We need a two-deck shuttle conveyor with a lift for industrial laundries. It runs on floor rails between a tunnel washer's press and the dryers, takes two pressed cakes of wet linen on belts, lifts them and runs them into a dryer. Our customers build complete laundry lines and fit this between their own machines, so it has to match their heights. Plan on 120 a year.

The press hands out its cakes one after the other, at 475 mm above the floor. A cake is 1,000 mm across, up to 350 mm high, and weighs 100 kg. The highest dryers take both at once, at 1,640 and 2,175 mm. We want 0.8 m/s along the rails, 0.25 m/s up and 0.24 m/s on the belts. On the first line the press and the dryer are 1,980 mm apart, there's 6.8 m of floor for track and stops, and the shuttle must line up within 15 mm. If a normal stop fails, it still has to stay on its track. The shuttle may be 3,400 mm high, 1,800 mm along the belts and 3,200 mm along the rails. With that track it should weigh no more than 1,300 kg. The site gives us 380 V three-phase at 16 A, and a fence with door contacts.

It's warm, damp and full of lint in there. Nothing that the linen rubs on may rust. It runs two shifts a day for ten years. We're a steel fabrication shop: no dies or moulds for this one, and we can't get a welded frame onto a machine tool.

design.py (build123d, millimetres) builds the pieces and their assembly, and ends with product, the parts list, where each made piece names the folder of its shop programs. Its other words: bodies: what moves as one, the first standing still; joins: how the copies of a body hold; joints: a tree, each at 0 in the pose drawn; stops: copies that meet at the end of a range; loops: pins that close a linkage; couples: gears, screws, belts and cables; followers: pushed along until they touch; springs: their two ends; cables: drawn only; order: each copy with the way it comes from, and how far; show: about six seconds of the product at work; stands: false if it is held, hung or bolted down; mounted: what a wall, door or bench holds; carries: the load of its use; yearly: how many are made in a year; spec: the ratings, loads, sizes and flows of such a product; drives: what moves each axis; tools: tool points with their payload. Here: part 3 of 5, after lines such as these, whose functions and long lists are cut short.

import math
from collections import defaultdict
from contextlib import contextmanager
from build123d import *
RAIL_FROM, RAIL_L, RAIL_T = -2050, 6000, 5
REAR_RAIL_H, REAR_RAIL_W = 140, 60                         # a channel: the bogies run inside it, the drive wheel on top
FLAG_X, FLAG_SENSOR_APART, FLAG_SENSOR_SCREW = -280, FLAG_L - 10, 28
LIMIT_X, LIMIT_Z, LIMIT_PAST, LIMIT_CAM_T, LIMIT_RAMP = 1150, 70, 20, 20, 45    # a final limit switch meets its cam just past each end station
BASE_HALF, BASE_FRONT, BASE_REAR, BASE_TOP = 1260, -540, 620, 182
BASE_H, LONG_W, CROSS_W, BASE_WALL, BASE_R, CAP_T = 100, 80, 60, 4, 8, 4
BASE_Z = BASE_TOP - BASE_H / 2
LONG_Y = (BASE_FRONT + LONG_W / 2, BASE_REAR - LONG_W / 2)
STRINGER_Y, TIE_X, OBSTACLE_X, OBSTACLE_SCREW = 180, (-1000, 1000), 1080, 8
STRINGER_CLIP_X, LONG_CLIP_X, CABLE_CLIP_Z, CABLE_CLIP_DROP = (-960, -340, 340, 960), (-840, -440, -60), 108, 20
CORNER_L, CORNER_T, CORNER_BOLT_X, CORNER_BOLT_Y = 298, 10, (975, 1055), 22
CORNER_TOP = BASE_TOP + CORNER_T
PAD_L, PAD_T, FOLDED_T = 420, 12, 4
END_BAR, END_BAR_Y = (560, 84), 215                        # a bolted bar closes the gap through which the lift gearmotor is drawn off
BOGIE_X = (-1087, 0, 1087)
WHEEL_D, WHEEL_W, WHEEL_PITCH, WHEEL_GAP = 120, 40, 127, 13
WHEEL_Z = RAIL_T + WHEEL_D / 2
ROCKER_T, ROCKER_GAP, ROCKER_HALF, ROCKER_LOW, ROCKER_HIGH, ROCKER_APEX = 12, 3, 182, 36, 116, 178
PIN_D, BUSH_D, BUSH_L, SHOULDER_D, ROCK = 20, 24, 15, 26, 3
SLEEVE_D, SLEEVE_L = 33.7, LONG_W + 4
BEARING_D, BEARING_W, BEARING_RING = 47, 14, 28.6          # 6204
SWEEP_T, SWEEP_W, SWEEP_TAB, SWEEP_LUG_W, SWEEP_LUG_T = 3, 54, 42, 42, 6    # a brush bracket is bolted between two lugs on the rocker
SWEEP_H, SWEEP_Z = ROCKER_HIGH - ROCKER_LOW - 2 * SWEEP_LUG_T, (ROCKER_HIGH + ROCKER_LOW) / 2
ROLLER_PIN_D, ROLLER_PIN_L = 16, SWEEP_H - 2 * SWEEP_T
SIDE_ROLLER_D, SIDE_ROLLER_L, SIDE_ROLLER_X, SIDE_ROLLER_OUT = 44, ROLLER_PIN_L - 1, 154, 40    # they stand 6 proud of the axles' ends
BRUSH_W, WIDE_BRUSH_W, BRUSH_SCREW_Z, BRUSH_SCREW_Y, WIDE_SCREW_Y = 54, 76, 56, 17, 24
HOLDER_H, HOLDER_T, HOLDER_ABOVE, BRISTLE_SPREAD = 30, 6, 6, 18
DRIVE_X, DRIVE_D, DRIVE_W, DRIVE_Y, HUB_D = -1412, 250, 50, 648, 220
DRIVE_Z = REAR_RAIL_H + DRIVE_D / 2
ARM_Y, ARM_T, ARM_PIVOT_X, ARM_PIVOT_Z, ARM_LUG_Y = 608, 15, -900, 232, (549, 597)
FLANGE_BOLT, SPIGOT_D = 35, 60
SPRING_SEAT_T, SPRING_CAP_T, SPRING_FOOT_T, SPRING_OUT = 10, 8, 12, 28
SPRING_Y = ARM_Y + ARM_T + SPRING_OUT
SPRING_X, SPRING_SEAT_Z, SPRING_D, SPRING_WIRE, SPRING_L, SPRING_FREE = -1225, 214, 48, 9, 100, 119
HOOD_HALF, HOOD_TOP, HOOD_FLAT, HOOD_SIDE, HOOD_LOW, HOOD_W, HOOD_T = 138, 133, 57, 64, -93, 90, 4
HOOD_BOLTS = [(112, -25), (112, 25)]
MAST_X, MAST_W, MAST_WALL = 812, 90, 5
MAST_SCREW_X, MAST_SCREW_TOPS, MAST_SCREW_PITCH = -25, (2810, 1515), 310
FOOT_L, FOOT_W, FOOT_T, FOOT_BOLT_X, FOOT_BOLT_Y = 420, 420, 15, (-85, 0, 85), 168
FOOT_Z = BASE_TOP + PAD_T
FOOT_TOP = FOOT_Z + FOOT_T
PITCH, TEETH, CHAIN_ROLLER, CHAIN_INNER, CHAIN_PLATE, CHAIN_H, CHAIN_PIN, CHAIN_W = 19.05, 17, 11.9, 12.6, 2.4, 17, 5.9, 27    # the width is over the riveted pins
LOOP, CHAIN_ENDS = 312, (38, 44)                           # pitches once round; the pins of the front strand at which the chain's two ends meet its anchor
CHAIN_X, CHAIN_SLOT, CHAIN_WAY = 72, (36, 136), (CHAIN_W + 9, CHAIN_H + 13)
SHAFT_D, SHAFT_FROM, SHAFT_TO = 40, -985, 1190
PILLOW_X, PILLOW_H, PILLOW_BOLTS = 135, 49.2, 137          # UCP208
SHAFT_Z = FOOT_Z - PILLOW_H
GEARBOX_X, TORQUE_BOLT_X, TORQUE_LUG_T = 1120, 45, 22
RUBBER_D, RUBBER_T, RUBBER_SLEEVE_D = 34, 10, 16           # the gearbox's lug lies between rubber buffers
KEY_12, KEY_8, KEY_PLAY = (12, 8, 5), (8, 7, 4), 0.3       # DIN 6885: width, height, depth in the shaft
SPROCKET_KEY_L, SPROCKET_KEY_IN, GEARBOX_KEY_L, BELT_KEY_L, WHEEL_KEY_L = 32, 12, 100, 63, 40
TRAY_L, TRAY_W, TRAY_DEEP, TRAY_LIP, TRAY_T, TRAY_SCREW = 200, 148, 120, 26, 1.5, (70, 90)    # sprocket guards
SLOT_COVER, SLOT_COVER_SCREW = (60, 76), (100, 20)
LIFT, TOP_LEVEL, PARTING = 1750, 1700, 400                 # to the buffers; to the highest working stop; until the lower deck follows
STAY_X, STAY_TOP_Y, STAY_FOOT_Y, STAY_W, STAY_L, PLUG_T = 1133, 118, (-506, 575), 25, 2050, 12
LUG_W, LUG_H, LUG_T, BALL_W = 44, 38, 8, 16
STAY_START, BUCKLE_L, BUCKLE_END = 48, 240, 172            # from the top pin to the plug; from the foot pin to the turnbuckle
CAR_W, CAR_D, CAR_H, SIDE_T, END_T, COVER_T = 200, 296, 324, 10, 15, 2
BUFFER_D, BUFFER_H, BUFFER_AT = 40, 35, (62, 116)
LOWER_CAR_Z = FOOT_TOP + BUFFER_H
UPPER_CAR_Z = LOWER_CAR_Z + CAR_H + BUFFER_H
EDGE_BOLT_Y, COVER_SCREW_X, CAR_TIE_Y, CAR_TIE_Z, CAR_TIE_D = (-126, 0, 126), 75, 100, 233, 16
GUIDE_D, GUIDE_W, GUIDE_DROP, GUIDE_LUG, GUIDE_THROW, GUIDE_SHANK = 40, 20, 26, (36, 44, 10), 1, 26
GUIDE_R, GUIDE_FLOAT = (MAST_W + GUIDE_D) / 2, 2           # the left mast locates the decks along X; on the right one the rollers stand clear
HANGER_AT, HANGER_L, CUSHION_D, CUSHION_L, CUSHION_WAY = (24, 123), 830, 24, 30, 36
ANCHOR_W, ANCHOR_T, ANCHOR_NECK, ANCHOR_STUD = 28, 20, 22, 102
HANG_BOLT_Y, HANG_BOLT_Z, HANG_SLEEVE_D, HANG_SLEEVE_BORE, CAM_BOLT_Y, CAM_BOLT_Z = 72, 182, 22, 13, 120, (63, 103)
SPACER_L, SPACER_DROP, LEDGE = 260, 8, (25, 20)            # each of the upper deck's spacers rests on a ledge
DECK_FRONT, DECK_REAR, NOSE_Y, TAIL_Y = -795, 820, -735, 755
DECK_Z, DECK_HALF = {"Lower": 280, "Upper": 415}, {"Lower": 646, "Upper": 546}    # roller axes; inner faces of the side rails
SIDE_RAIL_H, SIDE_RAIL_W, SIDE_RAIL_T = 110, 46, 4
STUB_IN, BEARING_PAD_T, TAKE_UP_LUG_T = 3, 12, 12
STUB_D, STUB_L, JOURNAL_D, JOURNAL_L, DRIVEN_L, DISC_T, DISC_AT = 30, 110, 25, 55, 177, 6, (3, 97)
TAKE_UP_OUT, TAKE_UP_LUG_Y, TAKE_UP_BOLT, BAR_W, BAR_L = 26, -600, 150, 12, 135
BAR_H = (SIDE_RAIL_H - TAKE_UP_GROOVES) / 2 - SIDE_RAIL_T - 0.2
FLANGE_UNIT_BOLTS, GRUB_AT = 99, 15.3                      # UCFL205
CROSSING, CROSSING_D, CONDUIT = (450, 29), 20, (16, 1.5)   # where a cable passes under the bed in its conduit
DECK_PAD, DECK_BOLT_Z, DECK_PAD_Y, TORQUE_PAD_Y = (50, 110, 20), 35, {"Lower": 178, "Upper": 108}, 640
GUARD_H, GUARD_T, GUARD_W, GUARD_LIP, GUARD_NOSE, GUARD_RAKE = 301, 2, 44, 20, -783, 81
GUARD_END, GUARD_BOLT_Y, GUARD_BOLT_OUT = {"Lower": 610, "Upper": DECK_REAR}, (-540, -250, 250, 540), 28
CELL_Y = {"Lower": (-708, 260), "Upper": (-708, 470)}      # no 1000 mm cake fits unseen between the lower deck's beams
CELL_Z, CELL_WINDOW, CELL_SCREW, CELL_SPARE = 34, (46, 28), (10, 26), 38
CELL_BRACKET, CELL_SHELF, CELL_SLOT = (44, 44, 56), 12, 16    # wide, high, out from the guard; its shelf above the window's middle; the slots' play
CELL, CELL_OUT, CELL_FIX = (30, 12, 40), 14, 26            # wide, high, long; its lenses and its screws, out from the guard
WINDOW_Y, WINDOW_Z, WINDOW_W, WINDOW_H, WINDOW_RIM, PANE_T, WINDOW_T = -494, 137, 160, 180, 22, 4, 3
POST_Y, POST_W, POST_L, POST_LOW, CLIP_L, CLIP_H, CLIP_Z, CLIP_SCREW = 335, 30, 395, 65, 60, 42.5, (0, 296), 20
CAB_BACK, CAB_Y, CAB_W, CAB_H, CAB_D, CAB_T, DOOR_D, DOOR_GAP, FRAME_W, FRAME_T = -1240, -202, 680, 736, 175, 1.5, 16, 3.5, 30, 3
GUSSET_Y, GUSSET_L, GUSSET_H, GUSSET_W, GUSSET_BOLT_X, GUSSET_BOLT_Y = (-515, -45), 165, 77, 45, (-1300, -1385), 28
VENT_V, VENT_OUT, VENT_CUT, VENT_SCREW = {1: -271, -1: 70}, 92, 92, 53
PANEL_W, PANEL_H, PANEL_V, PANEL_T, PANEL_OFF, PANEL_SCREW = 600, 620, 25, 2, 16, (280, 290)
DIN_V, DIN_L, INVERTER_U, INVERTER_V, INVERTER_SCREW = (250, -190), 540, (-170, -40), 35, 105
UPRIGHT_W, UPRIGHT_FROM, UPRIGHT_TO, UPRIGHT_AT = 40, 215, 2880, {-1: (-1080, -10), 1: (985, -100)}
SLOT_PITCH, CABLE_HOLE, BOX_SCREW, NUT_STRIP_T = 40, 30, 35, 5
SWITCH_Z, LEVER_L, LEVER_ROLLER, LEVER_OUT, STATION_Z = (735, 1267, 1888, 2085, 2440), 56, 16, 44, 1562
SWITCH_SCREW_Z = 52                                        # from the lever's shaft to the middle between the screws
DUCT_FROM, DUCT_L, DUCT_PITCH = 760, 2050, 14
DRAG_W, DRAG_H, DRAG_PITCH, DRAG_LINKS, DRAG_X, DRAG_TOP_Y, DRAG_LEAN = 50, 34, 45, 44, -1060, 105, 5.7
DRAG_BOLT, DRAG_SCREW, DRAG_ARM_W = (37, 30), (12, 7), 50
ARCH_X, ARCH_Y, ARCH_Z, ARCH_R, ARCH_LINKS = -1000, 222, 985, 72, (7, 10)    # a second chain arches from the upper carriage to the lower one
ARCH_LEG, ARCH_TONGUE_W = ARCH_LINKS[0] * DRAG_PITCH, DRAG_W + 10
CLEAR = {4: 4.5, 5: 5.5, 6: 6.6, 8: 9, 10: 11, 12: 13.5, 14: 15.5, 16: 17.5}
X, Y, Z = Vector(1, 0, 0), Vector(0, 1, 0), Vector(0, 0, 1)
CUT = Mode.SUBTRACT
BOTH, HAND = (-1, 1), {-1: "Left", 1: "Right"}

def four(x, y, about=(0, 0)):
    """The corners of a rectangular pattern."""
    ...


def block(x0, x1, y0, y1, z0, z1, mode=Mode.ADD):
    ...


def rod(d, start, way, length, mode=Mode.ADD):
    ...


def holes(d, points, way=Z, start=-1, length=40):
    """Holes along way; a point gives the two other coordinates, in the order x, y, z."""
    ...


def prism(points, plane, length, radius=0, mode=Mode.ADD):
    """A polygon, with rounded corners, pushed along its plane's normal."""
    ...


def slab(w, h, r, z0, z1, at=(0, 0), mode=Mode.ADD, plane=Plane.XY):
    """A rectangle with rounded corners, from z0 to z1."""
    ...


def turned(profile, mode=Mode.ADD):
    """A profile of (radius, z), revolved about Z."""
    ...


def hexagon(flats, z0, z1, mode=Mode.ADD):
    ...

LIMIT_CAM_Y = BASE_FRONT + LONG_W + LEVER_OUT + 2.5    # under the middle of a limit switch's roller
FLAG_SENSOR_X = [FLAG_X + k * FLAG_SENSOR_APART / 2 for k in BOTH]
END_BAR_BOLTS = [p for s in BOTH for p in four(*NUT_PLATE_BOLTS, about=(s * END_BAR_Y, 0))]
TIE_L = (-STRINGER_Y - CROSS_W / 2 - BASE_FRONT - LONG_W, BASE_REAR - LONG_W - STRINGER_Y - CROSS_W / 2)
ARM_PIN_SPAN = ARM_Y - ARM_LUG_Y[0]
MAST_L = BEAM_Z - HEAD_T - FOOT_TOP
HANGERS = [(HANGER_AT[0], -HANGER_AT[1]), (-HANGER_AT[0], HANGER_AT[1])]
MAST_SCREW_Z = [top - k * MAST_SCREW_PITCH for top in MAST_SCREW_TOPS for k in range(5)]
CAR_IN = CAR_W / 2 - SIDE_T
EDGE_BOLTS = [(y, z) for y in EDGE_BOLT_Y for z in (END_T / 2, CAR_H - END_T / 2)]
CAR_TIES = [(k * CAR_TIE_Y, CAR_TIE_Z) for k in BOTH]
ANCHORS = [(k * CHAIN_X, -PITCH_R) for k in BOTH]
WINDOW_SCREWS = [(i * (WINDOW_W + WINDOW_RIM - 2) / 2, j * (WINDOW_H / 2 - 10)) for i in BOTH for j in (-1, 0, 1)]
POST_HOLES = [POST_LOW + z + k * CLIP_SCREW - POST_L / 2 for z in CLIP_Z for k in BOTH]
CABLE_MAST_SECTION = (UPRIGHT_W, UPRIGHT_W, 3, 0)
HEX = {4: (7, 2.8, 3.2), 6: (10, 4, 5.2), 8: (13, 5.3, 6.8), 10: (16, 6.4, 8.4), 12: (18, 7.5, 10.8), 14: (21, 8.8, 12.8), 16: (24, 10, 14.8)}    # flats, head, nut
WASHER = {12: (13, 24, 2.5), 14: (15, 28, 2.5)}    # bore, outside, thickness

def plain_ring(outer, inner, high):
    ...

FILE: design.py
def rod_end_eye():
    """The eye and ball of an M12 rod end, about X."""
    rod(31, (-6, 0, 0), X, 12)
    rod(15.5, (-BALL_W / 2, 0, 0), X, BALL_W)


def make_male_rod_end():
    with BuildPart() as part:
        rod_end_eye()
        rod(12, (0, 0, 12), Z, 52)
        holes(12.04, [(0, 0)], X, -10, 20)
    return part.part


def make_female_rod_end():
    with BuildPart() as part:
        rod_end_eye()
        turned([(0, 13), (5.9, 13), (5.9, 22), (8.75, 27), (8.75, 54), (0, 54)])
        hexagon(19, 53, 60)
        holes(12, [(0, 0)], Z, 32)
        holes(12.04, [(0, 0)], X, -10, 20)
    return part.part


def make_turnbuckle():
    with BuildPart() as part:
        prism([(-9, 0), (9, 0), (18, 28), (18, BUCKLE_L - 28), (9, BUCKLE_L), (-9, BUCKLE_L), (-18, BUCKLE_L - 28), (-18, 28)], Plane.YZ.offset(-5), 10)
        for z in (0, BUCKLE_L - 22):
            rod(20, (0, 0, z), Z, 22)
        for z in (24, BUCKLE_L / 2 + 4):
            slab(22, BUCKLE_L / 2 - 28, 6, -6, 6, at=(0, z + BUCKLE_L / 4 - 14), mode=CUT, plane=Plane.YZ)
        for z in (0, BUCKLE_L - 30):
            holes(12, [(0, 0)], Z, z, 30)
    return part.part


# ---------------------------------------------------------------- bought electrics

def make_photocell():
    """It lies flat under its bracket's shelf and looks along -Z through the guard's window; Y is up."""
    wide, high, long = CELL
    middle = CELL_SHELF - high / 2
    with BuildPart() as part:
        slab(wide, high, 2, CELL_OUT, CELL_OUT + long, at=(0, middle))
        for k in BOTH:
            rod(9, (k * 6, middle, CELL_OUT), -Z, 1)    # lenses
        rod(8, (0, middle, CELL_OUT + long), Z, 6)      # cable sleeve
        holes(4, [(k * CELL_SCREW[0], CELL_FIX) for k in BOTH], -Y, CELL_SHELF, 8)
    return part.part


def make_reflector():
    with BuildPart() as part:
        slab(56, 54, 3, 0, 8, at=(0, 8))
        holes(4, [(k * CELL_SCREW[0], CELL_SCREW[1]) for k in BOTH])
    return part.part


def make_obstacle_sensor():
    """It hangs under z = 0 and looks along +X."""
    with BuildPart() as part:
        slab(30, 28, 2, -3, 0)
        block(12, 30, -14, 14, -34, 0)
        holes(CLEAR[4], [(0, k * OBSTACLE_SCREW) for k in BOTH], start=-3, length=3)
    return part.part


def make_flag_sensor():
    """It hangs under z = 0 and looks down."""
    with BuildPart() as part:
        slab(40, 2 * FLAG_SENSOR_SCREW + 14, 3, -3, 0)
        slab(40, 40, 3, -40, -3)
        holes(CLEAR[4], [(0, k * FLAG_SENSOR_SCREW) for k in BOTH], start=-3, length=3)
    return part.part


def make_cable_clip():
    """Its tab lies on z = 0, with the screw at the origin and Y up."""
    with BuildPart() as part:
        slab(12, CABLE_CLIP_DROP + 7, 0, 0, 2, at=(0, (7 - CABLE_CLIP_DROP) / 2))
        rod(21, (-6, -CABLE_CLIP_DROP, 10.6), X, 12)
        rod(18, (-6, -CABLE_CLIP_DROP, 10.6), X, 12, CUT)
        holes(CLEAR[4], [(0, 0)])
    return part.part

def make_slot_nut():
    """A double nut in the T-slot, along Y, under the profile's face at z = 0."""
    with BuildPart() as part:
        prism([(-3.9, -0.5), (-3.9, -4), (-9, -4), (-9, -7), (-5, -11), (5, -11), (9, -7), (9, -4), (3.9, -4), (3.9, -0.5)], Plane.XZ.offset(-SLOT_PITCH / 2 - 8), SLOT_PITCH + 16)
        holes(5, [(0, k * SLOT_PITCH / 2) for k in BOTH], start=-12)
    return part.part


def make_switch_body():
    """Head down: the lever's shaft is Z, and Y is up."""
    with BuildPart() as part:
        slab(40, 70, 3, 0, 30, at=(0, SWITCH_SCREW_Z))
        slab(30, 32, 3, 2, 38, at=(0, 1))
        rod(18, (0, 86, 16), Y, 20)
        rod(8, (0, 0, 38), Z, 8)
        holes(CLEAR[5], [(0, SWITCH_SCREW_Z + k * SLOT_PITCH / 2) for k in BOTH])
        holes(11, [(0, SWITCH_SCREW_Z + k * SLOT_PITCH / 2) for k in BOTH], start=4)
    return part.part


def make_switch_cover():
    with BuildPart() as part:
        slab(40, 66, 4, 30, 40, at=(0, SWITCH_SCREW_Z + 1))
        chamfer(part.edges().group_by(Axis.Z)[-1], 3)
        holes(11, [(0, SWITCH_SCREW_Z + k * SLOT_PITCH / 2) for k in BOTH], start=29)
    return part.part


def make_switch_lever():
    with BuildPart() as part:
        rod(18, (0, 0, 38.1), Z, 12)
        slab(LEVER_L, 9, 0, LEVER_OUT - 3, LEVER_OUT + 1, at=(LEVER_L / 2, 0))
        rod(LEVER_ROLLER, (LEVER_L, 0, LEVER_OUT - 3), Z, 11)
        rod(8.1, (0, 0, 38), Z, 8.1, CUT)
    return part.part


def make_station_box():
    with BuildPart() as part:
        slab(68, 68, 5, 0, 34)
        slab(60, 60, 3, 4, 34, mode=CUT)
        holes(CLEAR[5], [(0, k * SLOT_PITCH / 2) for k in BOTH])
    return part.part


def make_station_lid():
    with BuildPart() as part:
        slab(68, 68, 5, 34, 50)
        holes(11, [(0, k * SLOT_PITCH / 2) for k in BOTH], start=33)
    return part.part


def make_station_button():
    with BuildPart() as part:
        turned([(0, 50), (11, 50), (11, 60), (14, 60), (14, 70), (10, 74), (0, 75)])
    return part.part


def make_stop_button():
    """Its collar seats on z = 0, in a 22.3 hole."""
    with BuildPart() as part:
        turned([(0, -14), (11, -14), (11, 0), (14.75, 0), (14.75, 11), (11, 11), (11, 20), (20, 20), (20, 33), (15, 38), (0, 39)])
        slab(20, 9, 0, -47, -14)
    return part.part


def make_stop_disc():
    return plain_ring(62, 22.3, 1)


def make_ring_nut():
    return plain_ring(29, 22, 6)


def make_lock_body():
    with BuildPart() as part:
        turned([(6.05, -18), (11, -18), (11, 0), (15, 0), (13, 5), (6.05, 5)])
        block(-5, 5, -20, -12, 1, 3)    # the keyhole's cap hangs open on its strap
        rod(22, (0, -27, 1), Z, 6)
    return part.part


LOCK_DEEP, TONGUE_T, TONGUE_LEAD = DOOR_D + DOOR_GAP + 2 * FRAME_T, 4, 2


def make_lock_barrel():
    with BuildPart() as part:
        turned([(0, 7), (8, 7), (8, 5.05), (6, 5.05), (6, -18.05), (9, -18.05), (9, -LOCK_DEEP), (0, -LOCK_DEEP)])
        slab(8, 8, 0, 0.2 - TONGUE_T - LOCK_DEEP, -LOCK_DEEP)
        block(-1, 1, -5, 5, 4, 7, CUT)
        holes(5, [(0, 0)], start=-LOCK_DEEP - TONGUE_T, length=12)
    return part.part


def make_lock_tongue():
    """It points along +X, behind the cabinet's frame."""
    with BuildPart() as part:
        slab(54, 20, 4, -LOCK_DEEP - TONGUE_T, -LOCK_DEEP, at=(18, 0))
        for k in BOTH:    # 13 degree ramps, deeper than the gasket's lip bends, draw the door onto it
            prism([(k * 1.5, -LOCK_DEEP), (k * 10, -LOCK_DEEP), (k * 10, -LOCK_DEEP - TONGUE_LEAD)], Plane.YZ.offset(14), 32, mode=CUT)
        prism([(38, -LOCK_DEEP), (45, -LOCK_DEEP), (45, -LOCK_DEEP - TONGUE_LEAD)], Plane.XZ.offset(-11), 22, mode=CUT)
        slab(8.05, 8.05, 0, -LOCK_DEEP - TONGUE_T, -LOCK_DEEP, mode=CUT)
    return part.part


def make_door_gasket():
    """A lip on a flat foot. The shut door bends its tip back by 0.5, with about 30 N all round."""
    free, inset, lip, foot = DOOR_GAP + 0.5, 10, 2.6, 1.5
    with BuildPart() as part:
        for start, mode in ((inset, Mode.ADD), (inset + lip, CUT)):
            with BuildSketch(Plane.XY.offset(foot)) as root:
                RectangleRounded(CAB_W - 2 * start, CAB_H - 2 * start, 22 - start)
            with BuildSketch(Plane.XY.offset(free)) as tip:
                RectangleRounded(CAB_W - 2 * (start + free), CAB_H - 2 * (start + free), 22 - start - free)
            loft([root.sketch.face(), tip.sketch.face()], ruled=True, mode=mode)
        slab(CAB_W - 18, CAB_H - 18, 13, 0, foot)
        slab(CAB_W - 34, CAB_H - 34, 5, 0, foot, mode=CUT)
    return part.part


def make_hinge_pin():
    """The lower half of a weld-on hinge about Z: its leaf lies on the wall at y = -7, toward +X."""
    with BuildPart() as part:
        rod(12, (0, 0, -30), Z, 30)
        block(2, 14, -7, 0, -30, 0)
        rod(6, (0, 0, 0), Z, 12)
    return part.part


def make_hinge_cap():
    with BuildPart() as part:
        rod(12, (0, 0, 0), Z, 30)
        block(-22, -2, -7, 0, 0, 30)
        rod(6.1, (0, 0, 0), Z, 14, CUT)
    return part.part


def filter_vent(deep):
    with BuildPart() as part:
        slab(116, 138, 7, 0, 14)
        chamfer(part.edges().group_by(Axis.Z)[-1], 5)
        for k in range(-4, 4):
            block(-44, 44, k * 11 + 2, k * 11 + 9, 6, 14, CUT)
        slab(VENT_CUT - 1, VENT_CUT - 1, 2, -deep, 0)
        slab(VENT_CUT - 7, VENT_CUT - 7, 2, -deep, 8, mode=CUT)
        holes(4, [(0, k * VENT_SCREW) for k in BOTH], start=0, length=11)
    return part.part


def make_filter_vent():
    return filter_vent(12)


def make_filter_fan():
    return filter_vent(38)


def gland(outer, high, thread=9):
    """Its sealing insert, with two holes where two leads share a gland, is left out"""
    with BuildPart() as part:
        hexagon(26, 0, 5)
        turned([(0, -thread), (10, -thread), (10, 5), (outer / 2, 5), (outer / 2, high - 4), (outer / 2 - 3, high), (0, high)])
        holes(13.2, [(0, 0)], start=-thread, length=high + thread)
    return part.part


def make_cable_gland():
    return gland(23, 24)


def make_supply_inlet():
    return gland(44, 50, 12)


def make_signal_inlet():
    return gland(28, 40, 12)


def cable_bush(d, length):
    """Its rim lies on z = 0. The groove that snaps over the sheet is drawn as a tight seat"""
    with BuildPart() as part:
        turned([(d / 2 - 2.1, -length), (d / 2 + 0.04, -length), (d / 2 + 0.04, 0), (d / 2 + 2, 0), (d / 2 + 2, 2), (d / 2 - 1, 2), (d / 2 - 2.1, 1)])
    return part.part


def make_beam_grommet():
    return cable_bush(CABLE_HOLE, 10)


def make_rail_grommet():
    return cable_bush(CROSSING_D, 6)


def make_conduit_bush():
    return cable_bush(CONDUIT[0] - 2 * CONDUIT[1], 8)


def make_tube_grommet():
    inner = UPRIGHT_W - 2 * CABLE_MAST_SECTION[2]
    with BuildPart() as part:
        slab(UPRIGHT_W, UPRIGHT_W, 2, -3, 0)
        slab(inner + 0.08, inner + 0.08, 1, 0, 12)
        slab(inner - 4, inner - 4, 4, -3, 12, mode=CUT)
    return part.part


def make_gland_nut():
    with BuildPart() as part:
        hexagon(26, 0, 5)
        holes(20, [(0, 0)])
    return part.part


def make_panel_spacer():
    with BuildPart() as part:
        hexagon(13, 0, PANEL_OFF)
        holes(6, [(0, 0)])
    return part.part


def make_din_rail():
    """EN 60715, 35 x 7.5."""
    half = [(13.5, 0), (13.5, 6.5), (17.5, 6.5), (17.5, 7.5), (12.5, 7.5), (12.5, 1)]
    with BuildPart() as part:
        prism([*half, *[(-y, z) for y, z in reversed(half)]], Plane.YZ.offset(-DIN_L / 2), DIN_L)
        holes(CLEAR[4], [(k * (DIN_L / 2 - 10), 0) for k in BOTH])
    return part.part


def make_module(wide, high, deep, poles):
    """Switchgear that clips on the 35 mm rail, with its terminal shoulders and screws."""
    half = [(16.7, 6.5), (17.5, 6.5), (17.5, 7.5)][::-1] + [(16.7, 4), (high / 2, 4), (high / 2, 0.65 * deep), (22.5, 0.65 * deep), (22.5, deep)]
    with BuildPart() as part:
        prism([*half, *[(-y, z) for y, z in reversed(half)]], Plane.YZ.offset(-wide / 2), wide)
        holes(min(6, wide / poles - 2), [((k + 0.5) * wide / poles - wide / 2, j * (high / 4 + 11)) for k in range(poles) for j in BOTH], start=0.65 * deep - 4, length=4)
    return part.part


def wall_unit(wide, deep):
    """A finned unit with two fixing tabs."""
    with BuildPart() as part:
        slab(wide, 2 * INVERTER_SCREW + 16, 3, 0, 2)
        block(-wide / 2, wide / 2, 12 - INVERTER_SCREW, INVERTER_SCREW - 12, 2, deep)
        for k in range(1, int(wide / 12)):
            block(k * 12 - wide / 2 - 2, k * 12 - wide / 2 + 3, -INVERTER_SCREW, INVERTER_SCREW, 6, 32, CUT)
        holes(CLEAR[4], [(0, k * INVERTER_SCREW) for k in BOTH], length=3)
    return part.part


def make_travel_inverter():
    return wall_unit(72, 128)


def make_lift_inverter():
    return wall_unit(108, 135)


def make_braking_resistor():
    return wall_unit(60, 40)


def make_junction_box():
    with BuildPart() as part:
        slab(80, 110, 6, 0, 50)
        holes(5, [(0, k * BOX_SCREW) for k in BOTH], start=0, length=14)
    return part.part


def make_cable_duct():
    """Along Z, with its back on y = 0 and its slotted walls toward +Y."""
    with BuildPart() as part:
        slab(40, 60, 1.5, 0, DUCT_L, at=(0, 30))
        slab(36, 56, 0, 0, DUCT_L, at=(0, 30), mode=CUT)
        with BuildSketch(Plane.YZ.offset(-21)) as slots:
            with Locations(*[(33, z) for z in range(DUCT_PITCH, DUCT_L - 5, DUCT_PITCH)]):
                Rectangle(36, 5)
        extrude(slots.sketch, amount=42, mode=CUT)
        holes(CLEAR[5], [(0, z + k * SLOT_PITCH / 2) for z in DUCT_SCREW_Z for k in BOTH], Y, 0, 2)
        holes(11, [(0, z + k * SLOT_PITCH / 2) for z in DUCT_SCREW_Z for k in BOTH], Y, 58, 2)
    return part.part


DUCT_SCREW_Z = (100, DUCT_L - 100)


def drag_link():
    """One link along -Z from its pivot: two cheeks, with a bar across each open face."""
    with BuildPart() as part:
        for k in BOTH:
            x = k * (DRAG_W / 2 - 2)
            block(x - 2, x + 2, -DRAG_H / 2, DRAG_H / 2, -DRAG_PITCH + 3, -3)
            rod(DRAG_H - 2, (x - 2 - 0.6, 0, 0), X, 5.2)
            block(-DRAG_W / 2, DRAG_W / 2, k * DRAG_H / 2, k * (DRAG_H / 2 - 3), -DRAG_PITCH / 2 - 9, -DRAG_PITCH / 2 + 9)
    return part.part


def make_drag_chain():
    """The run that hangs from its end bracket under the beam; its links are drawn stiff"""
    link = drag_link()
    with BuildPart() as part:
        add([link.moved(Rot(DRAG_LEAN, 0, 0) * Pos(0, 0, -22 - k * DRAG_PITCH)) for k in range(DRAG_LINKS)])
        slab(DRAG_W + 44, 64, 4, -4, 0, at=(0, -11))
        for k in BOTH:
            block(k * DRAG_W / 2, k * (DRAG_W / 2 - 4), -12, 14, -20, -4)
        holes(CLEAR[8], [(k * DRAG_BOLT[0], -DRAG_BOLT[1]) for k in BOTH], start=-4, length=4)
        holes(CABLE_HOLE + 0.5, [(0, 0)], start=-4, length=4)
    return part.part


def drag_fixing(y, z, s):
    """The plate by which a chain's last link, whose pivot is (y, z), is screwed to a face on its side s."""
    face, low = y + s * DRAG_H / 2, z - DRAG_PITCH
    block(-DRAG_W / 2, DRAG_W / 2, face, face - s * 5, low, low + 34)
    holes(CLEAR[4], [(k * DRAG_SCREW[0], low + DRAG_SCREW[1]) for k in BOTH], Y * -s, face, 5)


def make_drag_end():
    """A chain's last link; the chain goes on from its pivot toward +Z."""
    with BuildPart() as part:
        add(drag_link())
        drag_fixing(0, 0, 1)
    return part.part


def make_drag_arch():
    """The chain between the two carriages, about the centre of its bend. Its front leg pays out 200 as the decks part; the links are drawn stiff"""
    link, step = drag_link(), 36
    legs = [Pos(0, k * ARCH_R, -j * DRAG_PITCH) for k, links in zip(BOTH, ARCH_LINKS) for j in range(links)]
    with BuildPart() as part:
        add([link.moved(place) for place in legs])
        add([link.moved(Rot(step * k, 0, 0) * Pos(0, ARCH_R, 0) * Rot(-step / 2, 0, 0)) for k in range(1, 6)])
        drag_fixing(-ARCH_R, DRAG_PITCH - ARCH_LEG, -1)
    return part.part


# ---------------------------------------------------------------- places, in the order of assembly

places, bodies, joins, joints, couples, followers, stops, loops, standard = defaultdict(list), defaultdict(list), [], [], [], [], [], [], {}
terminals, earth_ends = {}, {}    # where wires end
order = [[]]         # the steps of the product, and of each group that is being built aside
current = ["rails"]  # the body that new copies belong to


def at(point, z=Z, x=None):
    z = Vector(z)
    return Location(Plane(origin=point, z_dir=z, x_dir=x if x is not None else Y if abs(z.X) > 0.9 else X))


def facing(point, out):
    """Z points out, and Y up."""
    return at(point, out, Z.cross(out))


def put(piece, place, way=None, travel=30, join=(), body=None, along_with=False, batch=False, path=None):
    """Places a copy and lists its step. join: (other copy, how) pairs. along_with: it goes in with the last copy. batch: so do others of its kind."""
    places[piece].append(place if isinstance(place, Location) else Pos(place))
    name, steps = f"{piece}-{len(places[piece])}", order[-1]
    bodies[body or current[-1]].append(name)
    joins.extend([name, other, how] for other, how in join)
    step = {"put": [name]} if way is None else {"put": [name], "in_place": way} if isinstance(way, str) else {"put": [name], "from": list(way), "travel": travel}
    if path:
        step = {"put": [name], "path": [list(move) for move in path]}
    if along_with or batch and not path and steps and steps[-1].get("from") == step["from"] and steps[-1]["put"][0].rpartition("-")[0] == piece:
        steps[-1]["put"].append(name)
    else:
        steps.append(step)
    return name


@contextmanager
def aside(name, way=None, travel=30, path=None):
    """Builds a group on the bench, and then puts it in."""
    order.append([])
    yield
    steps = order.pop()
    order[-1].append({"group": name, "steps": steps})
    order[-1].append({"put": ["@" + name], **({"path": path} if path else {} if way is None else {"from": list(way), "travel": travel})})


@contextmanager
def moving(body, kind, point, axis, **more):
    """A body, and the joint on which it moves."""
    joint(body, kind, point, axis, **more)
    current.append(body)
    yield
    current.pop()


def joint(body, kind, point, axis, on=None, **more):
    joints.append({"name": body, "type": kind, "on": on or current[-1], "moves": body, "at": list(Vector(point)), "axis": list(axis), **more})
    return body


def fastener(kind, norm, d, length, point, out, travel=None, **more):
    size = f"M{d}x{length}" if length else f"M{d}"
    standard[f"{kind} {size}"] = {"bought": f"{norm} {size}", "finish": "zinc steel"}
    return put(f"{kind} {size}", at(point, out, X if abs(Vector(out).X) < 0.9 else Y), out, travel or length + 5, **{"batch": bool(length), **more})


def bolt(d, length, point, out, **more):
    return fastener("Bolt", "ISO4017", d, length, point, out, **more)


def screw(d, length, point, out, **more):
    return fastener("Screw", "ISO7380", d, length, point, out, **more)


def set_screw(d, length, tip, out, **more):
    return fastener("Set screw", "ISO4026", d, length, Vector(tip) + out * length, out, **more)


def stud(d, length, point, out, travel):
    return fastener("Stud", "ROD", d, length, point, out, travel)


def nut(d, point, out, travel=30, **more):
    return fastener("Nut", "ISO4032", d, 0, point, out, travel, **more)


def lock_nut(d, point, out, travel=30, **more):
    return fastener("Lock nut", "ISO10511", d, 0, point, out, travel, **more)


def washer(d, point, out, **more):
    """Gives the point on which the next piece bears."""
    fastener("Washer", "ISO7089", d, 0, point, out, 20, **more)
    return Vector(point) + out * WASHER[d][2]


def clinch_nut(d, point, out, sheet):
    return fastener("Clinch nut", "CLINCH", d, 0, point, out, 10, join=[(sheet, "press")], batch=True)


def welded(*others):
    return [(other, "weld") for other in others]


def unit(first, second, place, way, travel, bodies=(None, None), second_place=None, join=()):
    """The two parts of a bought unit, which go in as one."""
    return put(first, place, way, travel, body=bodies[0], join=join), put(second, second_place or place, body=bodies[1], along_with=True)


def brush(holder, bristle, point, out, pitch):
    unit(holder, bristle, facing(point, out), out, 20)
    for k in BOTH:
        screw(4, 10, point + out * HOLDER_T + Y * k * pitch, out)


def earth_point(point, out, sheet, path=None):
    """The stud is welded on before the coat, and capped, so that its seat and thread stay bare."""
    earth_ends[sheet.rpartition("-")[0]] = point + out * 5 - Z * 20
    put("Earth stud", facing(point, out), out, join=welded(sheet), path=path)
    put("Earth lug", facing(point + out * 2, out), out, path=path)
    nut(6, point + out * 3, out, path=path)


def limit_switch(body, place, turn, out, axis, swing, cam):
    case, _ = unit("Switch body", "Switch cover", place, out, 20)
    lever = put("Switch lever", place * Rot(0, 0, turn), body=body, along_with=True)
    joint(body, "hinge", place.position, axis, range=swing, holds_by=[lever, case])
    followers.append({"joint": body, "between": [lever, cam], "toward": 1 if swing[0] else -1})


def place_base():
    """MIG-welded in a jig, then powder-coated."""
    stringers, sleeves = [put("Stringer", facing((0, -STRINGER_Y, BASE_Z), -X))], []
    end_x = BASE_HALF - CROSS_W / 2
    left = put("End tube", facing((-end_x, sum(LONG_Y) / 2, BASE_Z), -Y), -X, join=welded(*stringers))
    stringers.append(put("Stringer", facing((0, STRINGER_Y, BASE_Z), X), Z, 120, welded(left)))
    for s, side, stringer, y, length in zip(BOTH, ("Front", "Rear"), stringers, LONG_Y, TIE_L):
        out = Y * s
        right = put(f"{side} end tube", facing((end_x, 0, BASE_Z), -Y), X, join=welded(stringer))
        put("Nut plate", facing((BASE_HALF - BASE_WALL, s * END_BAR_Y, BASE_Z), -X), -out, 130, welded(right))
        ties = [put(f"{side} tie", facing((x, y - s * (LONG_W + length) / 2, BASE_Z), -Y), out, join=welded(stringer)) for x in TIE_X]
        long = put("Long tube", facing((0, y, BASE_Z), X * s), out, join=welded(left, right, *ties))
        for x in BOGIE_X:
            mouth = Vector(x, y + s * LONG_W / 2, BASE_Z)
            sleeves.append((put("Pivot sleeve", facing(mouth, -out), out, SLEEVE_L + 10, welded(long)), mouth, out))
        for m in BOTH:
            put("Nut plate", (m * sum(CORNER_BOLT_X) / 2, y, BASE_TOP - BASE_WALL - CORNER_T), X * m, 310, welded(long))
            cap = put("Tube cap", facing((m * (BASE_HALF - CAP_T), y, BASE_Z), X * m), X * m, join=welded(long))
            plate = put("Corner plate", at((m * BASE_HALF, y, BASE_TOP), Z, X * -m), Z, join=welded(long))
            for k in BOTH:
                put("Stay lug", facing((m * STAY_X + k * BALL_W / 2, STAY_FOOT_Y[s > 0], CORNER_TOP), X * k), Z, join=welded(plate))
            put("Mast pad", at((m * MAST_X, s * STRINGER_Y, BASE_TOP), Z, X * s), Z, join=welded(stringer))
            if m < 0:
                put("Cabinet bracket", at((-BASE_HALF, GUSSET_Y[s > 0] + FOLDED_T, CORNER_TOP), -Y, -X), -X, join=welded(left if s > 0 else cap))
            if m < 0 < s:
                put("Spring foot", (SPRING_X, SPRING_Y, CORNER_TOP), Z, join=welded(plate))
    put("Torque pad", (GEARBOX_X, STRINGER_Y, BASE_TOP), Z, join=welded(stringers[1]))
    for y in ARM_LUG_Y:
        put("Arm lug", facing((ARM_PIVOT_X, y, BASE_TOP), Y), Z, join=welded(long))
    earth_point(Vector(ARM_PIVOT_X, BASE_REAR - LONG_W, BASE_Z + 15), -Y, long)
    for sleeve, mouth, out in sleeves:    # the oiled bushes go in after welding and coating
        put("Rocker bush", facing(mouth, -out), out, join=[(sleeve, "press")])
        put("Rocker bush", facing(mouth - out * SLEEVE_L, out), -out, 20, [(sleeve, "press")])
    for y in LONG_Y:
        for x in CORNER_BOLT_X:
            for point in four(x, CORNER_BOLT_Y, about=(0, y)):
                bolt(8, 25, (*point, CORNER_TOP), Z)
    put("End bar", facing((BASE_HALF, 0, BASE_Z), X), X)
    for y, z in END_BAR_BOLTS:
        bolt(8, 25, (BASE_HALF + CORNER_T, y, BASE_Z + z), X)
    for m in BOTH:
        shaft = Vector(m * LIMIT_X, BASE_FRONT + LONG_W, LIMIT_Z)
        limit_switch(f"travel limit {m // 2 + 2}", facing(shaft, Y), -90, Y, Y * m, [0, 75], f"Limit cam-{m // 2 + 2}")
        for k in BOTH:
            screw(5, 12, shaft + Vector(0, 4, SWITCH_SCREW_Z + k * SLOT_PITCH / 2), Y, travel=70)
    for m in BOTH:
        under = Vector(m * OBSTACLE_X, STRINGER_Y, BASE_TOP - BASE_H)
        put("Obstacle sensor", at(under, Z, X * m), -Z)
        for k in BOTH:
            screw(4, 8, under + Vector(0, k * OBSTACLE_SCREW, -3), -Z)
    for x, y in [(x, LONG_Y[1]) for x in FLAG_SENSOR_X] + [(-end_x, LIMIT_CAM_Y)]:    # the third sees the left limit cam, and so only the press
        under = Vector(x, y, BASE_TOP - BASE_H)
        put("Flag sensor", under, -Z)
        for k in BOTH:
            screw(4, 8, under + Vector(0, k * FLAG_SENSOR_SCREW, -3), -Z)
    for s, y, row in [(s, s * (STRINGER_Y - CROSS_W / 2), STRINGER_CLIP_X) for s in BOTH] + [(1, BASE_REAR - LONG_W, LONG_CLIP_X)]:
        for x in row:
            put("Cable clip", facing((x, y, CABLE_CLIP_Z), Y * -s), Y * -s, batch=True)
        for x in row:
            screw(4, 6, (x, y - 2 * s, CABLE_CLIP_Z), Y * -s)


def place_brush_bracket(name, face, ahead, out, outer_end):
    """At the shuttle's outer ends its two bolts go into a side roller's pin; elsewhere they have nuts."""
    web, middle = face + ahead * ROCKER_HALF + out * SWEEP_W / 2, face + ahead * SIDE_ROLLER_X + out * SIDE_ROLLER_OUT + Z * SWEEP_Z
    put("Brush bracket", at(web + Z * SWEEP_Z, -ahead, out), ahead, 50)
    if outer_end:
        with aside(f"{name} side roller", out, 50):
            put("Roller pin", middle - Z * ROLLER_PIN_L / 2)
            put("Side roller", middle - Z * SIDE_ROLLER_L / 2, Z, 70, body=joint(f"{name} side roller", "hinge", middle, Z))
    for way in (Z, -Z):
        bolt(8, 20, middle + way * (SWEEP_H / 2 + SWEEP_LUG_T), way)
        if not outer_end:
            lock_nut(8, middle + way * ROLLER_PIN_L / 2, -way, 15)
    brush("Brush holder", "Brush bristles", web + Z * BRUSH_SCREW_Z, ahead, BRUSH_SCREW_Y)


def place_bogie(name, x, s):
    out = Y * s
    back = Vector(x, BASE_REAR if s > 0 else BASE_FRONT, 0) + out * ROCKER_GAP
    face, rail = back + out * ROCKER_T, "Rear rail-1" if s > 0 else "Front rail-1"
    with aside(name, out, SLEEVE_L + 20), moving(name, "hinge", back + Z * BASE_Z, Y, range=[-ROCK, ROCK], holds_by="load"):
        rocker = put("Rocker", facing(back, out))
        put("Rocker pivot", facing(back + Z * BASE_Z, -out), -out, join=welded(rocker))
        for k in BOTH:
            put("Wheel axle", facing(back + X * k * WHEEL_PITCH / 2 + Z * WHEEL_Z, out), out, join=welded(rocker))
            for z in (ROCKER_LOW, ROCKER_HIGH - SWEEP_LUG_T):
                put("Bracket lug", at(face + X * k * SIDE_ROLLER_X + Z * z, Z, X * s), out, join=welded(rocker))
        for k in BOTH:
            hub, body = face + out * WHEEL_GAP + X * k * WHEEL_PITCH / 2 + Z * WHEEL_Z, f"{name} wheel {k // 2 + 2}"
            with aside(body, out, 50):
                wheel = put("Wheel", facing(hub, out), body=joint(body, "hinge", hub, Y))
                for j, depth in zip(BOTH, (1, WHEEL_W - BEARING_W - 1)):
                    unit("Bearing outer", "Bearing inner", facing(hub + out * depth, out), out * j, 20, (body, None), join=[(wheel, "press")])
            put("Circlip", facing(hub + out * (WHEEL_W - 0.85), out), out, 10)
            couples.append({"follows": body, "drive": "travel", "between": [wheel, rail], "friction": True})
            place_brush_bracket(name, face, X * k, out, k * x > 0)
    put("Circlip", facing(back - out * (ROCKER_GAP + SLEEVE_L + 0.45) + Z * BASE_Z, -out), -out, 10, body=name)
    followers.append({"joint": name, "between": [wheel, rail], "toward": 1})    # the rail sets the rocker's angle


def place_travel_drive():
    """A spring presses the arm down, so that the wheel grips the rear rail with 2.4 kN."""
    flange_face, pivot = Vector(DRIVE_X, ARM_Y, DRIVE_Z), Vector(ARM_PIVOT_X, ARM_Y, ARM_PIVOT_Z)
    outer, seat = flange_face + Y * ARM_T, Vector(SPRING_X, SPRING_Y, SPRING_SEAT_Z)
    with aside("travel drive", Y, 80), moving("drive arm", "hinge", pivot, Y, range=[-0.5, 1]):
        arm = put("Drive arm", facing(outer, -Y))
        put("Arm pin", facing(pivot, -Y), -Y, join=welded(arm))
        put("Spring seat", seat, Y, join=welded(arm))
        earth_point(pivot + Vector(-45, 0, 10), -Y, arm)
        wheel = joint("drive wheel", "hinge", flange_face, Y)
        unit("Travel gearmotor", "Travel output", facing(flange_face, -Y), -Y, 100, (None, wheel), at(flange_face, Y, Z))
        for x, z in four(FLANGE_BOLT, FLANGE_BOLT):
            bolt(8, 30, outer + Vector(x, 0, z), Y)
        hub = at((DRIVE_X, DRIVE_Y, DRIVE_Z), Y, Z)
        put("Wheel key", hub * Pos(JOURNAL_D / 2 - KEY_8[2], 0, DRIVE_W / 2), Z, 10, body=wheel)
        with aside("drive wheel", Y, 60):
            put("Drive tyre", hub, Y, 60, [(put("Drive hub", hub, body=wheel), "glue")], wheel)
        put("Hub washer", hub * Pos(0, 0, DRIVE_W), Y, body=wheel)
        bolt(10, 20, (DRIVE_X, DRIVE_Y + DRIVE_W + 3, DRIVE_Z), Y, body=wheel)    # set with thread locker
        with aside("hood", Z, 280):
            band = put("Hood band", at(outer + Y * HOOD_W / 2 + Z * HOOD_TOP, -Z, X))
            front = put("Hood front", facing(outer + Y * HOOD_T, -Y), -Y, join=welded(band))
            for x, z in HOOD_BOLTS:
                clinch_nut(6, outer + Vector(x, HOOD_T, z), Y, front)
            put("Hood back", facing(outer + Y * HOOD_W, -Y), Y, join=welded(band))
            for k in BOTH:
                brush("Wide holder", "Wide bristles", Vector(DRIVE_X + k * HOOD_HALF, outer.Y + HOOD_W / 2, REAR_RAIL_H + BRUSH_SCREW_Z - RAIL_T), X * k, WIDE_SCREW_Y)
        for x, z in HOOD_BOLTS:
            bolt(6, 25, flange_face + Vector(x, 0, z), -Y)
    put("Circlip", facing(pivot - Y * (ARM_PIN_SPAN + 0.45), -Y), -Y, 10, body="drive arm")
    stud(12, 180, (SPRING_X, SPRING_Y, CORNER_TOP + 167), Z, 60)
    nut(12, (SPRING_X, SPRING_Y, CORNER_TOP), -Z, 16)
    put("Drive spring", seat + Z * SPRING_SEAT_T, Z, 140)
    top = seat + Z * (SPRING_SEAT_T + SPRING_L)
    put("Spring cap", top, Z, 40)
    for k in range(2):
        nut(12, top + Z * (SPRING_CAP_T + k * HEX[12][2]), Z)
    couples.append({"follows": wheel, "drive": "travel", "between": ["Drive tyre-1", "Rear rail-1"], "friction": True})
    followers.append({"joint": "drive arm", "between": ["Drive tyre-1", "Rear rail-1"], "toward": -1})


def place_lift_drive():
    """One shaft under both masts keeps the decks level"""
    axis = lambda x: Vector(x, 0, SHAFT_Z)
    shaft = joint("lift shaft", "hinge", axis(0), X)
    key = lambda piece, x: put(piece, at(axis(x) - Y * (SHAFT_D / 2 - KEY_12[2]), X, -Y), -Y, 10, body=shaft)
    seats = [Vector(GEARBOX_X + k * TORQUE_BOLT_X, STRINGER_Y, FOOT_Z) for k in BOTH]
    for seat in seats:
        put("Torque buffer", seat, Z, batch=True)
    with aside("lift drive", Z, 200):
        put("Lift shaft", at(axis(0), X, -Y), body=shaft)
        for m in BOTH:
            for k in (-m, m):
                def pillow():
                    centre = axis(m * MAST_X + k * PILLOW_X)
                    unit("Pillow housing", "Pillow ring", facing(centre, X * k), X * m, 560, (None, shaft), at(centre, X * k, Y * -k))
                    set_screw(8, 8, centre + X * k * 25.2 - Z * SHAFT_D / 2, -Z, body=shaft)
                if k != m:
                    pillow()
                centre = axis(m * MAST_X + k * CHAIN_X)
                key("Sprocket key", centre.X - k * SPROCKET_KEY_IN)
                put("Sprocket", at(centre, X * -k, -Y), X * m, 520, body=shaft)
                set_screw(8, 12, centre - X * k * 20 + Z * k * SHAFT_D / 2, Z * k, body=shaft)
                if k == m:
                    pillow()
        key("Gearbox key", GEARBOX_X)
        unit("Lift gearmotor", "Lift output", Pos(axis(GEARBOX_X)), X, 150, (None, shaft), at(axis(GEARBOX_X), X, -Y))
    for seat in seats:    # the gearbox rides on the shaft; the buffers take its torque and leave it free to follow
        top = seat + Z * (TORQUE_LUG_T + 2 * RUBBER_T)
        put("Buffer sleeve", seat, Z, 45)
        put("Torque buffer", top - Z * RUBBER_T, Z)
        put("Hub washer", top, Z)
        bolt(10, 55, top + Z * 3, Z)


def buffers(m, z):
    for k in BOTH:
        put("Buffer", (m * (MAST_X - BUFFER_AT[0]), k * BUFFER_AT[1], z), Z, 20, batch=True)


def place_mast(m):
    with aside(f"mast {m // 2 + 2}", Z, 60):
        put("Mast", (m * MAST_X, 0, FOOT_TOP + MAST_L / 2), Z, join=welded(put("Mast foot", (m * MAST_X, 0, FOOT_Z))))
    for x in FOOT_BOLT_X:
        for k in BOTH:
            bolt(10, 25, (m * MAST_X + x, k * FOOT_BOLT_Y, FOOT_TOP), Z)
    for point in four(PILLOW_X, PILLOW_BOLTS / 2, about=(m * MAST_X, 0)):
        bolt(14, 35, washer(14, (*point, FOOT_Z - 18), -Z), -Z)
    put("Sprocket tray", (m * MAST_X, 0, FOOT_Z - TRAY_DEEP), -Z, TRAY_DEEP)
    for point in four(*TRAY_SCREW, about=(m * MAST_X, 0)):
        screw(5, 8, (*point, FOOT_Z - TRAY_T), -Z)
    for k in BOTH:
        put("Slot cover", at((m * MAST_X, 0, FOOT_TOP), Z, X * k), X * k, batch=True)
    for point in four(*SLOT_COVER_SCREW, about=(m * MAST_X, 0)):
        screw(5, 8, (*point, FOOT_TOP + TRAY_T), Z)
    for z in MAST_SCREW_Z:
        screw(4, 6, (m * MAST_X + MAST_SCREW_X, -MAST_W / 2, z), -Y)
    buffers(m, FOOT_TOP)

def carriage_plate(name, piece, place, face, inward):
    """An end plate with its four guide rollers; face is the middle of its inner side."""
    plate, reach = put(piece, place), lambda n: GUIDE_R + GUIDE_FLOAT * abs(n.X) * (face.X > 0)
    for n in (X, Y, -X, -Y):
        put("Guide lug", at(face + n * reach(n) + Z.cross(n) * (GUIDE_W / 2 + 1), Z.cross(n), inward.cross(Z.cross(n))), inward, join=welded(plate))
    for k, n in enumerate((X, Y, -X, -Y)):
        side, centre = Z.cross(n), face + n * reach(n) + inward * GUIDE_DROP
        roller = joint(f"{name} roller {k + 1}", "hinge", centre, side)
        unit("Guide stud", "Guide roller", at(centre + side * (GUIDE_W / 2 + 1), -side, inward), -side, GUIDE_SHANK + 2, (None, roller))
        lock_nut(12, centre - inward * GUIDE_THROW + side * (GUIDE_W / 2 + 1 + GUIDE_LUG[2]), side, 20)


def place_carriage(deck, m):
    upper, name = deck == "Upper", f"{deck.lower()} carriage {m // 2 + 2}"
    low = Vector(m * MAST_X, 0, UPPER_CAR_Z if upper else LOWER_CAR_Z)
    under, rods = low + Z * (CAR_H - END_T), []
    with aside(name, Z, MAST_L + CAR_H):
        put("Carriage side", facing(low + X * m * CAR_IN, X * m))
        with aside(name + " bottom", X * -m):
            carriage_plate(name + " bottom", "Carriage end", at(low + Z * END_T, -Z, -X), low + Z * END_T, Z)
        with aside(name + " top", X * -m):
            carriage_plate(name + " top", "Carriage head" if upper else "Carriage end", Pos(under), under, -Z)
        for y, z in CAR_TIES:
            put("Carriage tie", at(low + Vector(0, y, z), X), X * -m, batch=True)
        for k in (m, -m):
            if k != m and upper:
                with aside(name + " inner side", X * k):
                    ledge = low + Vector(k * (CAR_W + LEDGE[0]) / 2, 0, HANG_BOLT_Z - SPACER_DROP - (MAST_W + LEDGE[1]) / 2)
                    put("Hanger ledge", facing(ledge, -Y), X * k, join=welded(put("Carriage side", facing(low + X * k * CAR_IN, X * k))))
            elif k != m:
                put("Eared side", facing(low + X * k * CAR_IN, X * k), X * k)
            for y, z in EDGE_BOLTS + CAR_TIES:
                bolt(8, 20, low + Vector(k * CAR_W / 2, y, z), X * k)
        if upper:
            for x, y in HANGERS:
                rods.append(stud(12, HANGER_L, under + Vector(x, y, END_T), Z, HANGER_L + 5))
                nut(12, under + Vector(x, y, 0), -Z, HANGER_L)
            for x, y in ANCHORS:    # screwed in or out by half turns of 1 mm to level the deck, and locked by the nut
                nut(16, under + Vector(x, y, END_T), Z)
                put("Chain anchor", at((m * MAST_X + x, y, SHAFT_Z + CHAIN_ENDS[1] * PITCH)), Z, ANCHOR_STUD)
        else:
            buffers(m, low.Z + CAR_H)
        for k in BOTH:
            middle = low + Vector(0, k * CAR_D / 2, CAR_H / 2)
            put("Carriage cover", facing(middle, Y * k), Y * k)
            for x, z in four(COVER_SCREW_X, (CAR_H - END_T) / 2):
                screw(5, 12, middle + Vector(x, k * COVER_T, z), Y * k)
    for (x, y), hanger in zip(HANGERS, rods):    # these cushions pick up the lower carriage
        seat = Vector(m * MAST_X + x, y, LOWER_CAR_Z + CAR_H - END_T - PARTING - CUSHION_L)
        put("Hanger cushion", seat, -Z, 60, [(hanger, "press")])
        under_washer = washer(12, seat, -Z)
        for k in range(2):
            nut(12, under_washer - Z * k * HEX[12][2], -Z)


def belt_roller(deck, name, y, way, travel, driven=0):
    centre, half = Vector(0, y, DECK_Z[deck]), DECK_HALF[deck]
    with aside(name, way, travel), moving(name, "hinge", centre, X):
        middle = put("Guide ring", at(centre, X))
        for m in BOTH:
            shell = put(f"{deck} roller tube", at(centre, X * m), X * m, join=welded(middle))
            root = at(centre + X * m * (half - STUB_IN), X * m, Z)
            with aside(f"{name} end {m // 2 + 2}", X * m, STUB_L + 10):
                stub = put("Driven stub" if m == driven else "Roller stub", root)
                for depth in DISC_AT:
                    put("Roller disc", root * Pos(0, 0, -depth - DISC_T), X * -m, STUB_L, welded(stub, shell))
    return shell


def insert_bearing(housing, point, m, body, grub):
    unit(housing, "Insert ring", at(point, X * m, Y), X * m, 190, (None, body), at(point, X * m, grub.cross(X * m)))
    set_screw(6, 4, point + X * m * GRUB_AT + grub * JOURNAL_D / 2, grub, body=body)


def place_side_rail(deck, m, way, driven):
    out, web = X * m, Vector(m * DECK_HALF[deck], 0, DECK_Z[deck])
    with aside(f"{deck.lower()} side rail {m // 2 + 2}", way, 190):
        rail = put("Side rail", at(web, out, Y))
        for k in BOTH:
            put("Guide bar", at(web + out * (TAKE_UP_OUT - BAR_W / 2) + Vector(0, DECK_FRONT, k * ((SIDE_RAIL_H - BAR_H) / 2 - SIDE_RAIL_T)), out, Y), out, 40, welded(rail))
            put("Guard clip", at(web + out * SIDE_RAIL_T + Y * k * POST_Y, out, Y * -k), out, 50, welded(rail))
        put("Bearing pad", at(web + out * SIDE_RAIL_T + Y * TAIL_Y, out, Y), out, 50, welded(rail))
        put("Take up lug", at(web + out * SIDE_RAIL_T + Y * TAKE_UP_LUG_Y, Y, out), out, 50, welded(rail))
        for pad, y in [("Deck pad", k * DECK_PAD_Y[deck]) for k in BOTH] + [("Arm pad", TORQUE_PAD_Y)] * (m == driven):
            put(pad, facing(web + out * SIDE_RAIL_W + Y * y, out), out, join=welded(rail))
        if deck == "Lower":
            put("Rail grommet", facing(web + out * SIDE_RAIL_T + Vector(0, CROSSING[0], -CROSSING[1]), out), out, 50, [(rail, "press")])


def photocell(name, window, out):
    with aside(name, out, 60):
        put("Cell bracket", facing(window, out))
        put("Photocell", facing(window, out), -Z, 15)
        for k in BOTH:
            screw(4, 8, window + out * CELL_FIX + Vector(0, k * CELL_SCREW[0], CELL_SHELF + GUARD_T), Z)


def place_guard(deck, m):
    out, side = X * m, "left" if m < 0 else "right"
    web = Vector(m * DECK_HALF[deck], 0, DECK_Z[deck])
    foot = web + out * (SIDE_RAIL_T - GUARD_T) + Z * SIDE_RAIL_H / 2
    with aside(f"{deck.lower()} {side} guard", Z, 40):
        sheet = put(f"{deck} {side} guard", facing(foot, out))
        for k in BOTH:
            put("Guard clip", at(web + out * SIDE_RAIL_T + Vector(0, k * POST_Y, CLIP_Z[1]), out, Y * -k), out, 50, welded(sheet))
        for number, y in enumerate(CELL_Y[deck], 1):
            window = foot + out * GUARD_T + Vector(0, y, CELL_Z)
            fixings = [window + Vector(0, k * CELL_SCREW[0], CELL_SCREW[1]) for k in BOTH]
            if m < 0:
                photocell(f"{deck.lower()} photocell {number}", window, out)
            else:
                put("Reflector", facing(window, out), out, 50)
            for point in fixings:
                screw(4, 10, point - out * GUARD_T, -out)
            for point in fixings * (m < 0):
                lock_nut(4, point + out * GUARD_T, out, 10, batch=True)
        if (deck, m) == ("Lower", -1):
            middle = foot + Vector(0, WINDOW_Y, WINDOW_Z)
            put("Window pane", facing(middle + out * GUARD_T, out), out, 50)
            put("Window frame", facing(middle + out * (GUARD_T + PANE_T), out), out, 50)
            for y, z in WINDOW_SCREWS:
                screw(4, 14, middle + out * (GUARD_T + PANE_T + WINDOW_T) + Vector(0, y, z), out)
            for y, z in WINDOW_SCREWS:
                lock_nut(4, middle + Vector(0, y, z), -out, 10, batch=True)
    for y in GUARD_BOLT_Y:
        bolt(6, 16, web + out * GUARD_BOLT_OUT + Vector(0, y, SIDE_RAIL_H / 2 + GUARD_T), Z)
    for y in GUARD_BOLT_Y:
        lock_nut(6, web + out * GUARD_BOLT_OUT + Vector(0, y, SIDE_RAIL_H / 2 - SIDE_RAIL_T), -Z, 15, batch=True)
    for k in BOTH:
        middle = web + out * (SIDE_RAIL_T + CLIP_H + POST_W / 2) + Vector(0, k * POST_Y, POST_L / 2 - POST_LOW)
        put("Guard post", at(middle, Z, out), out)
        for z in POST_HOLES:
            screw(4, 6, middle - out * (POST_W / 2 - 2) + Z * z, out, travel=45)
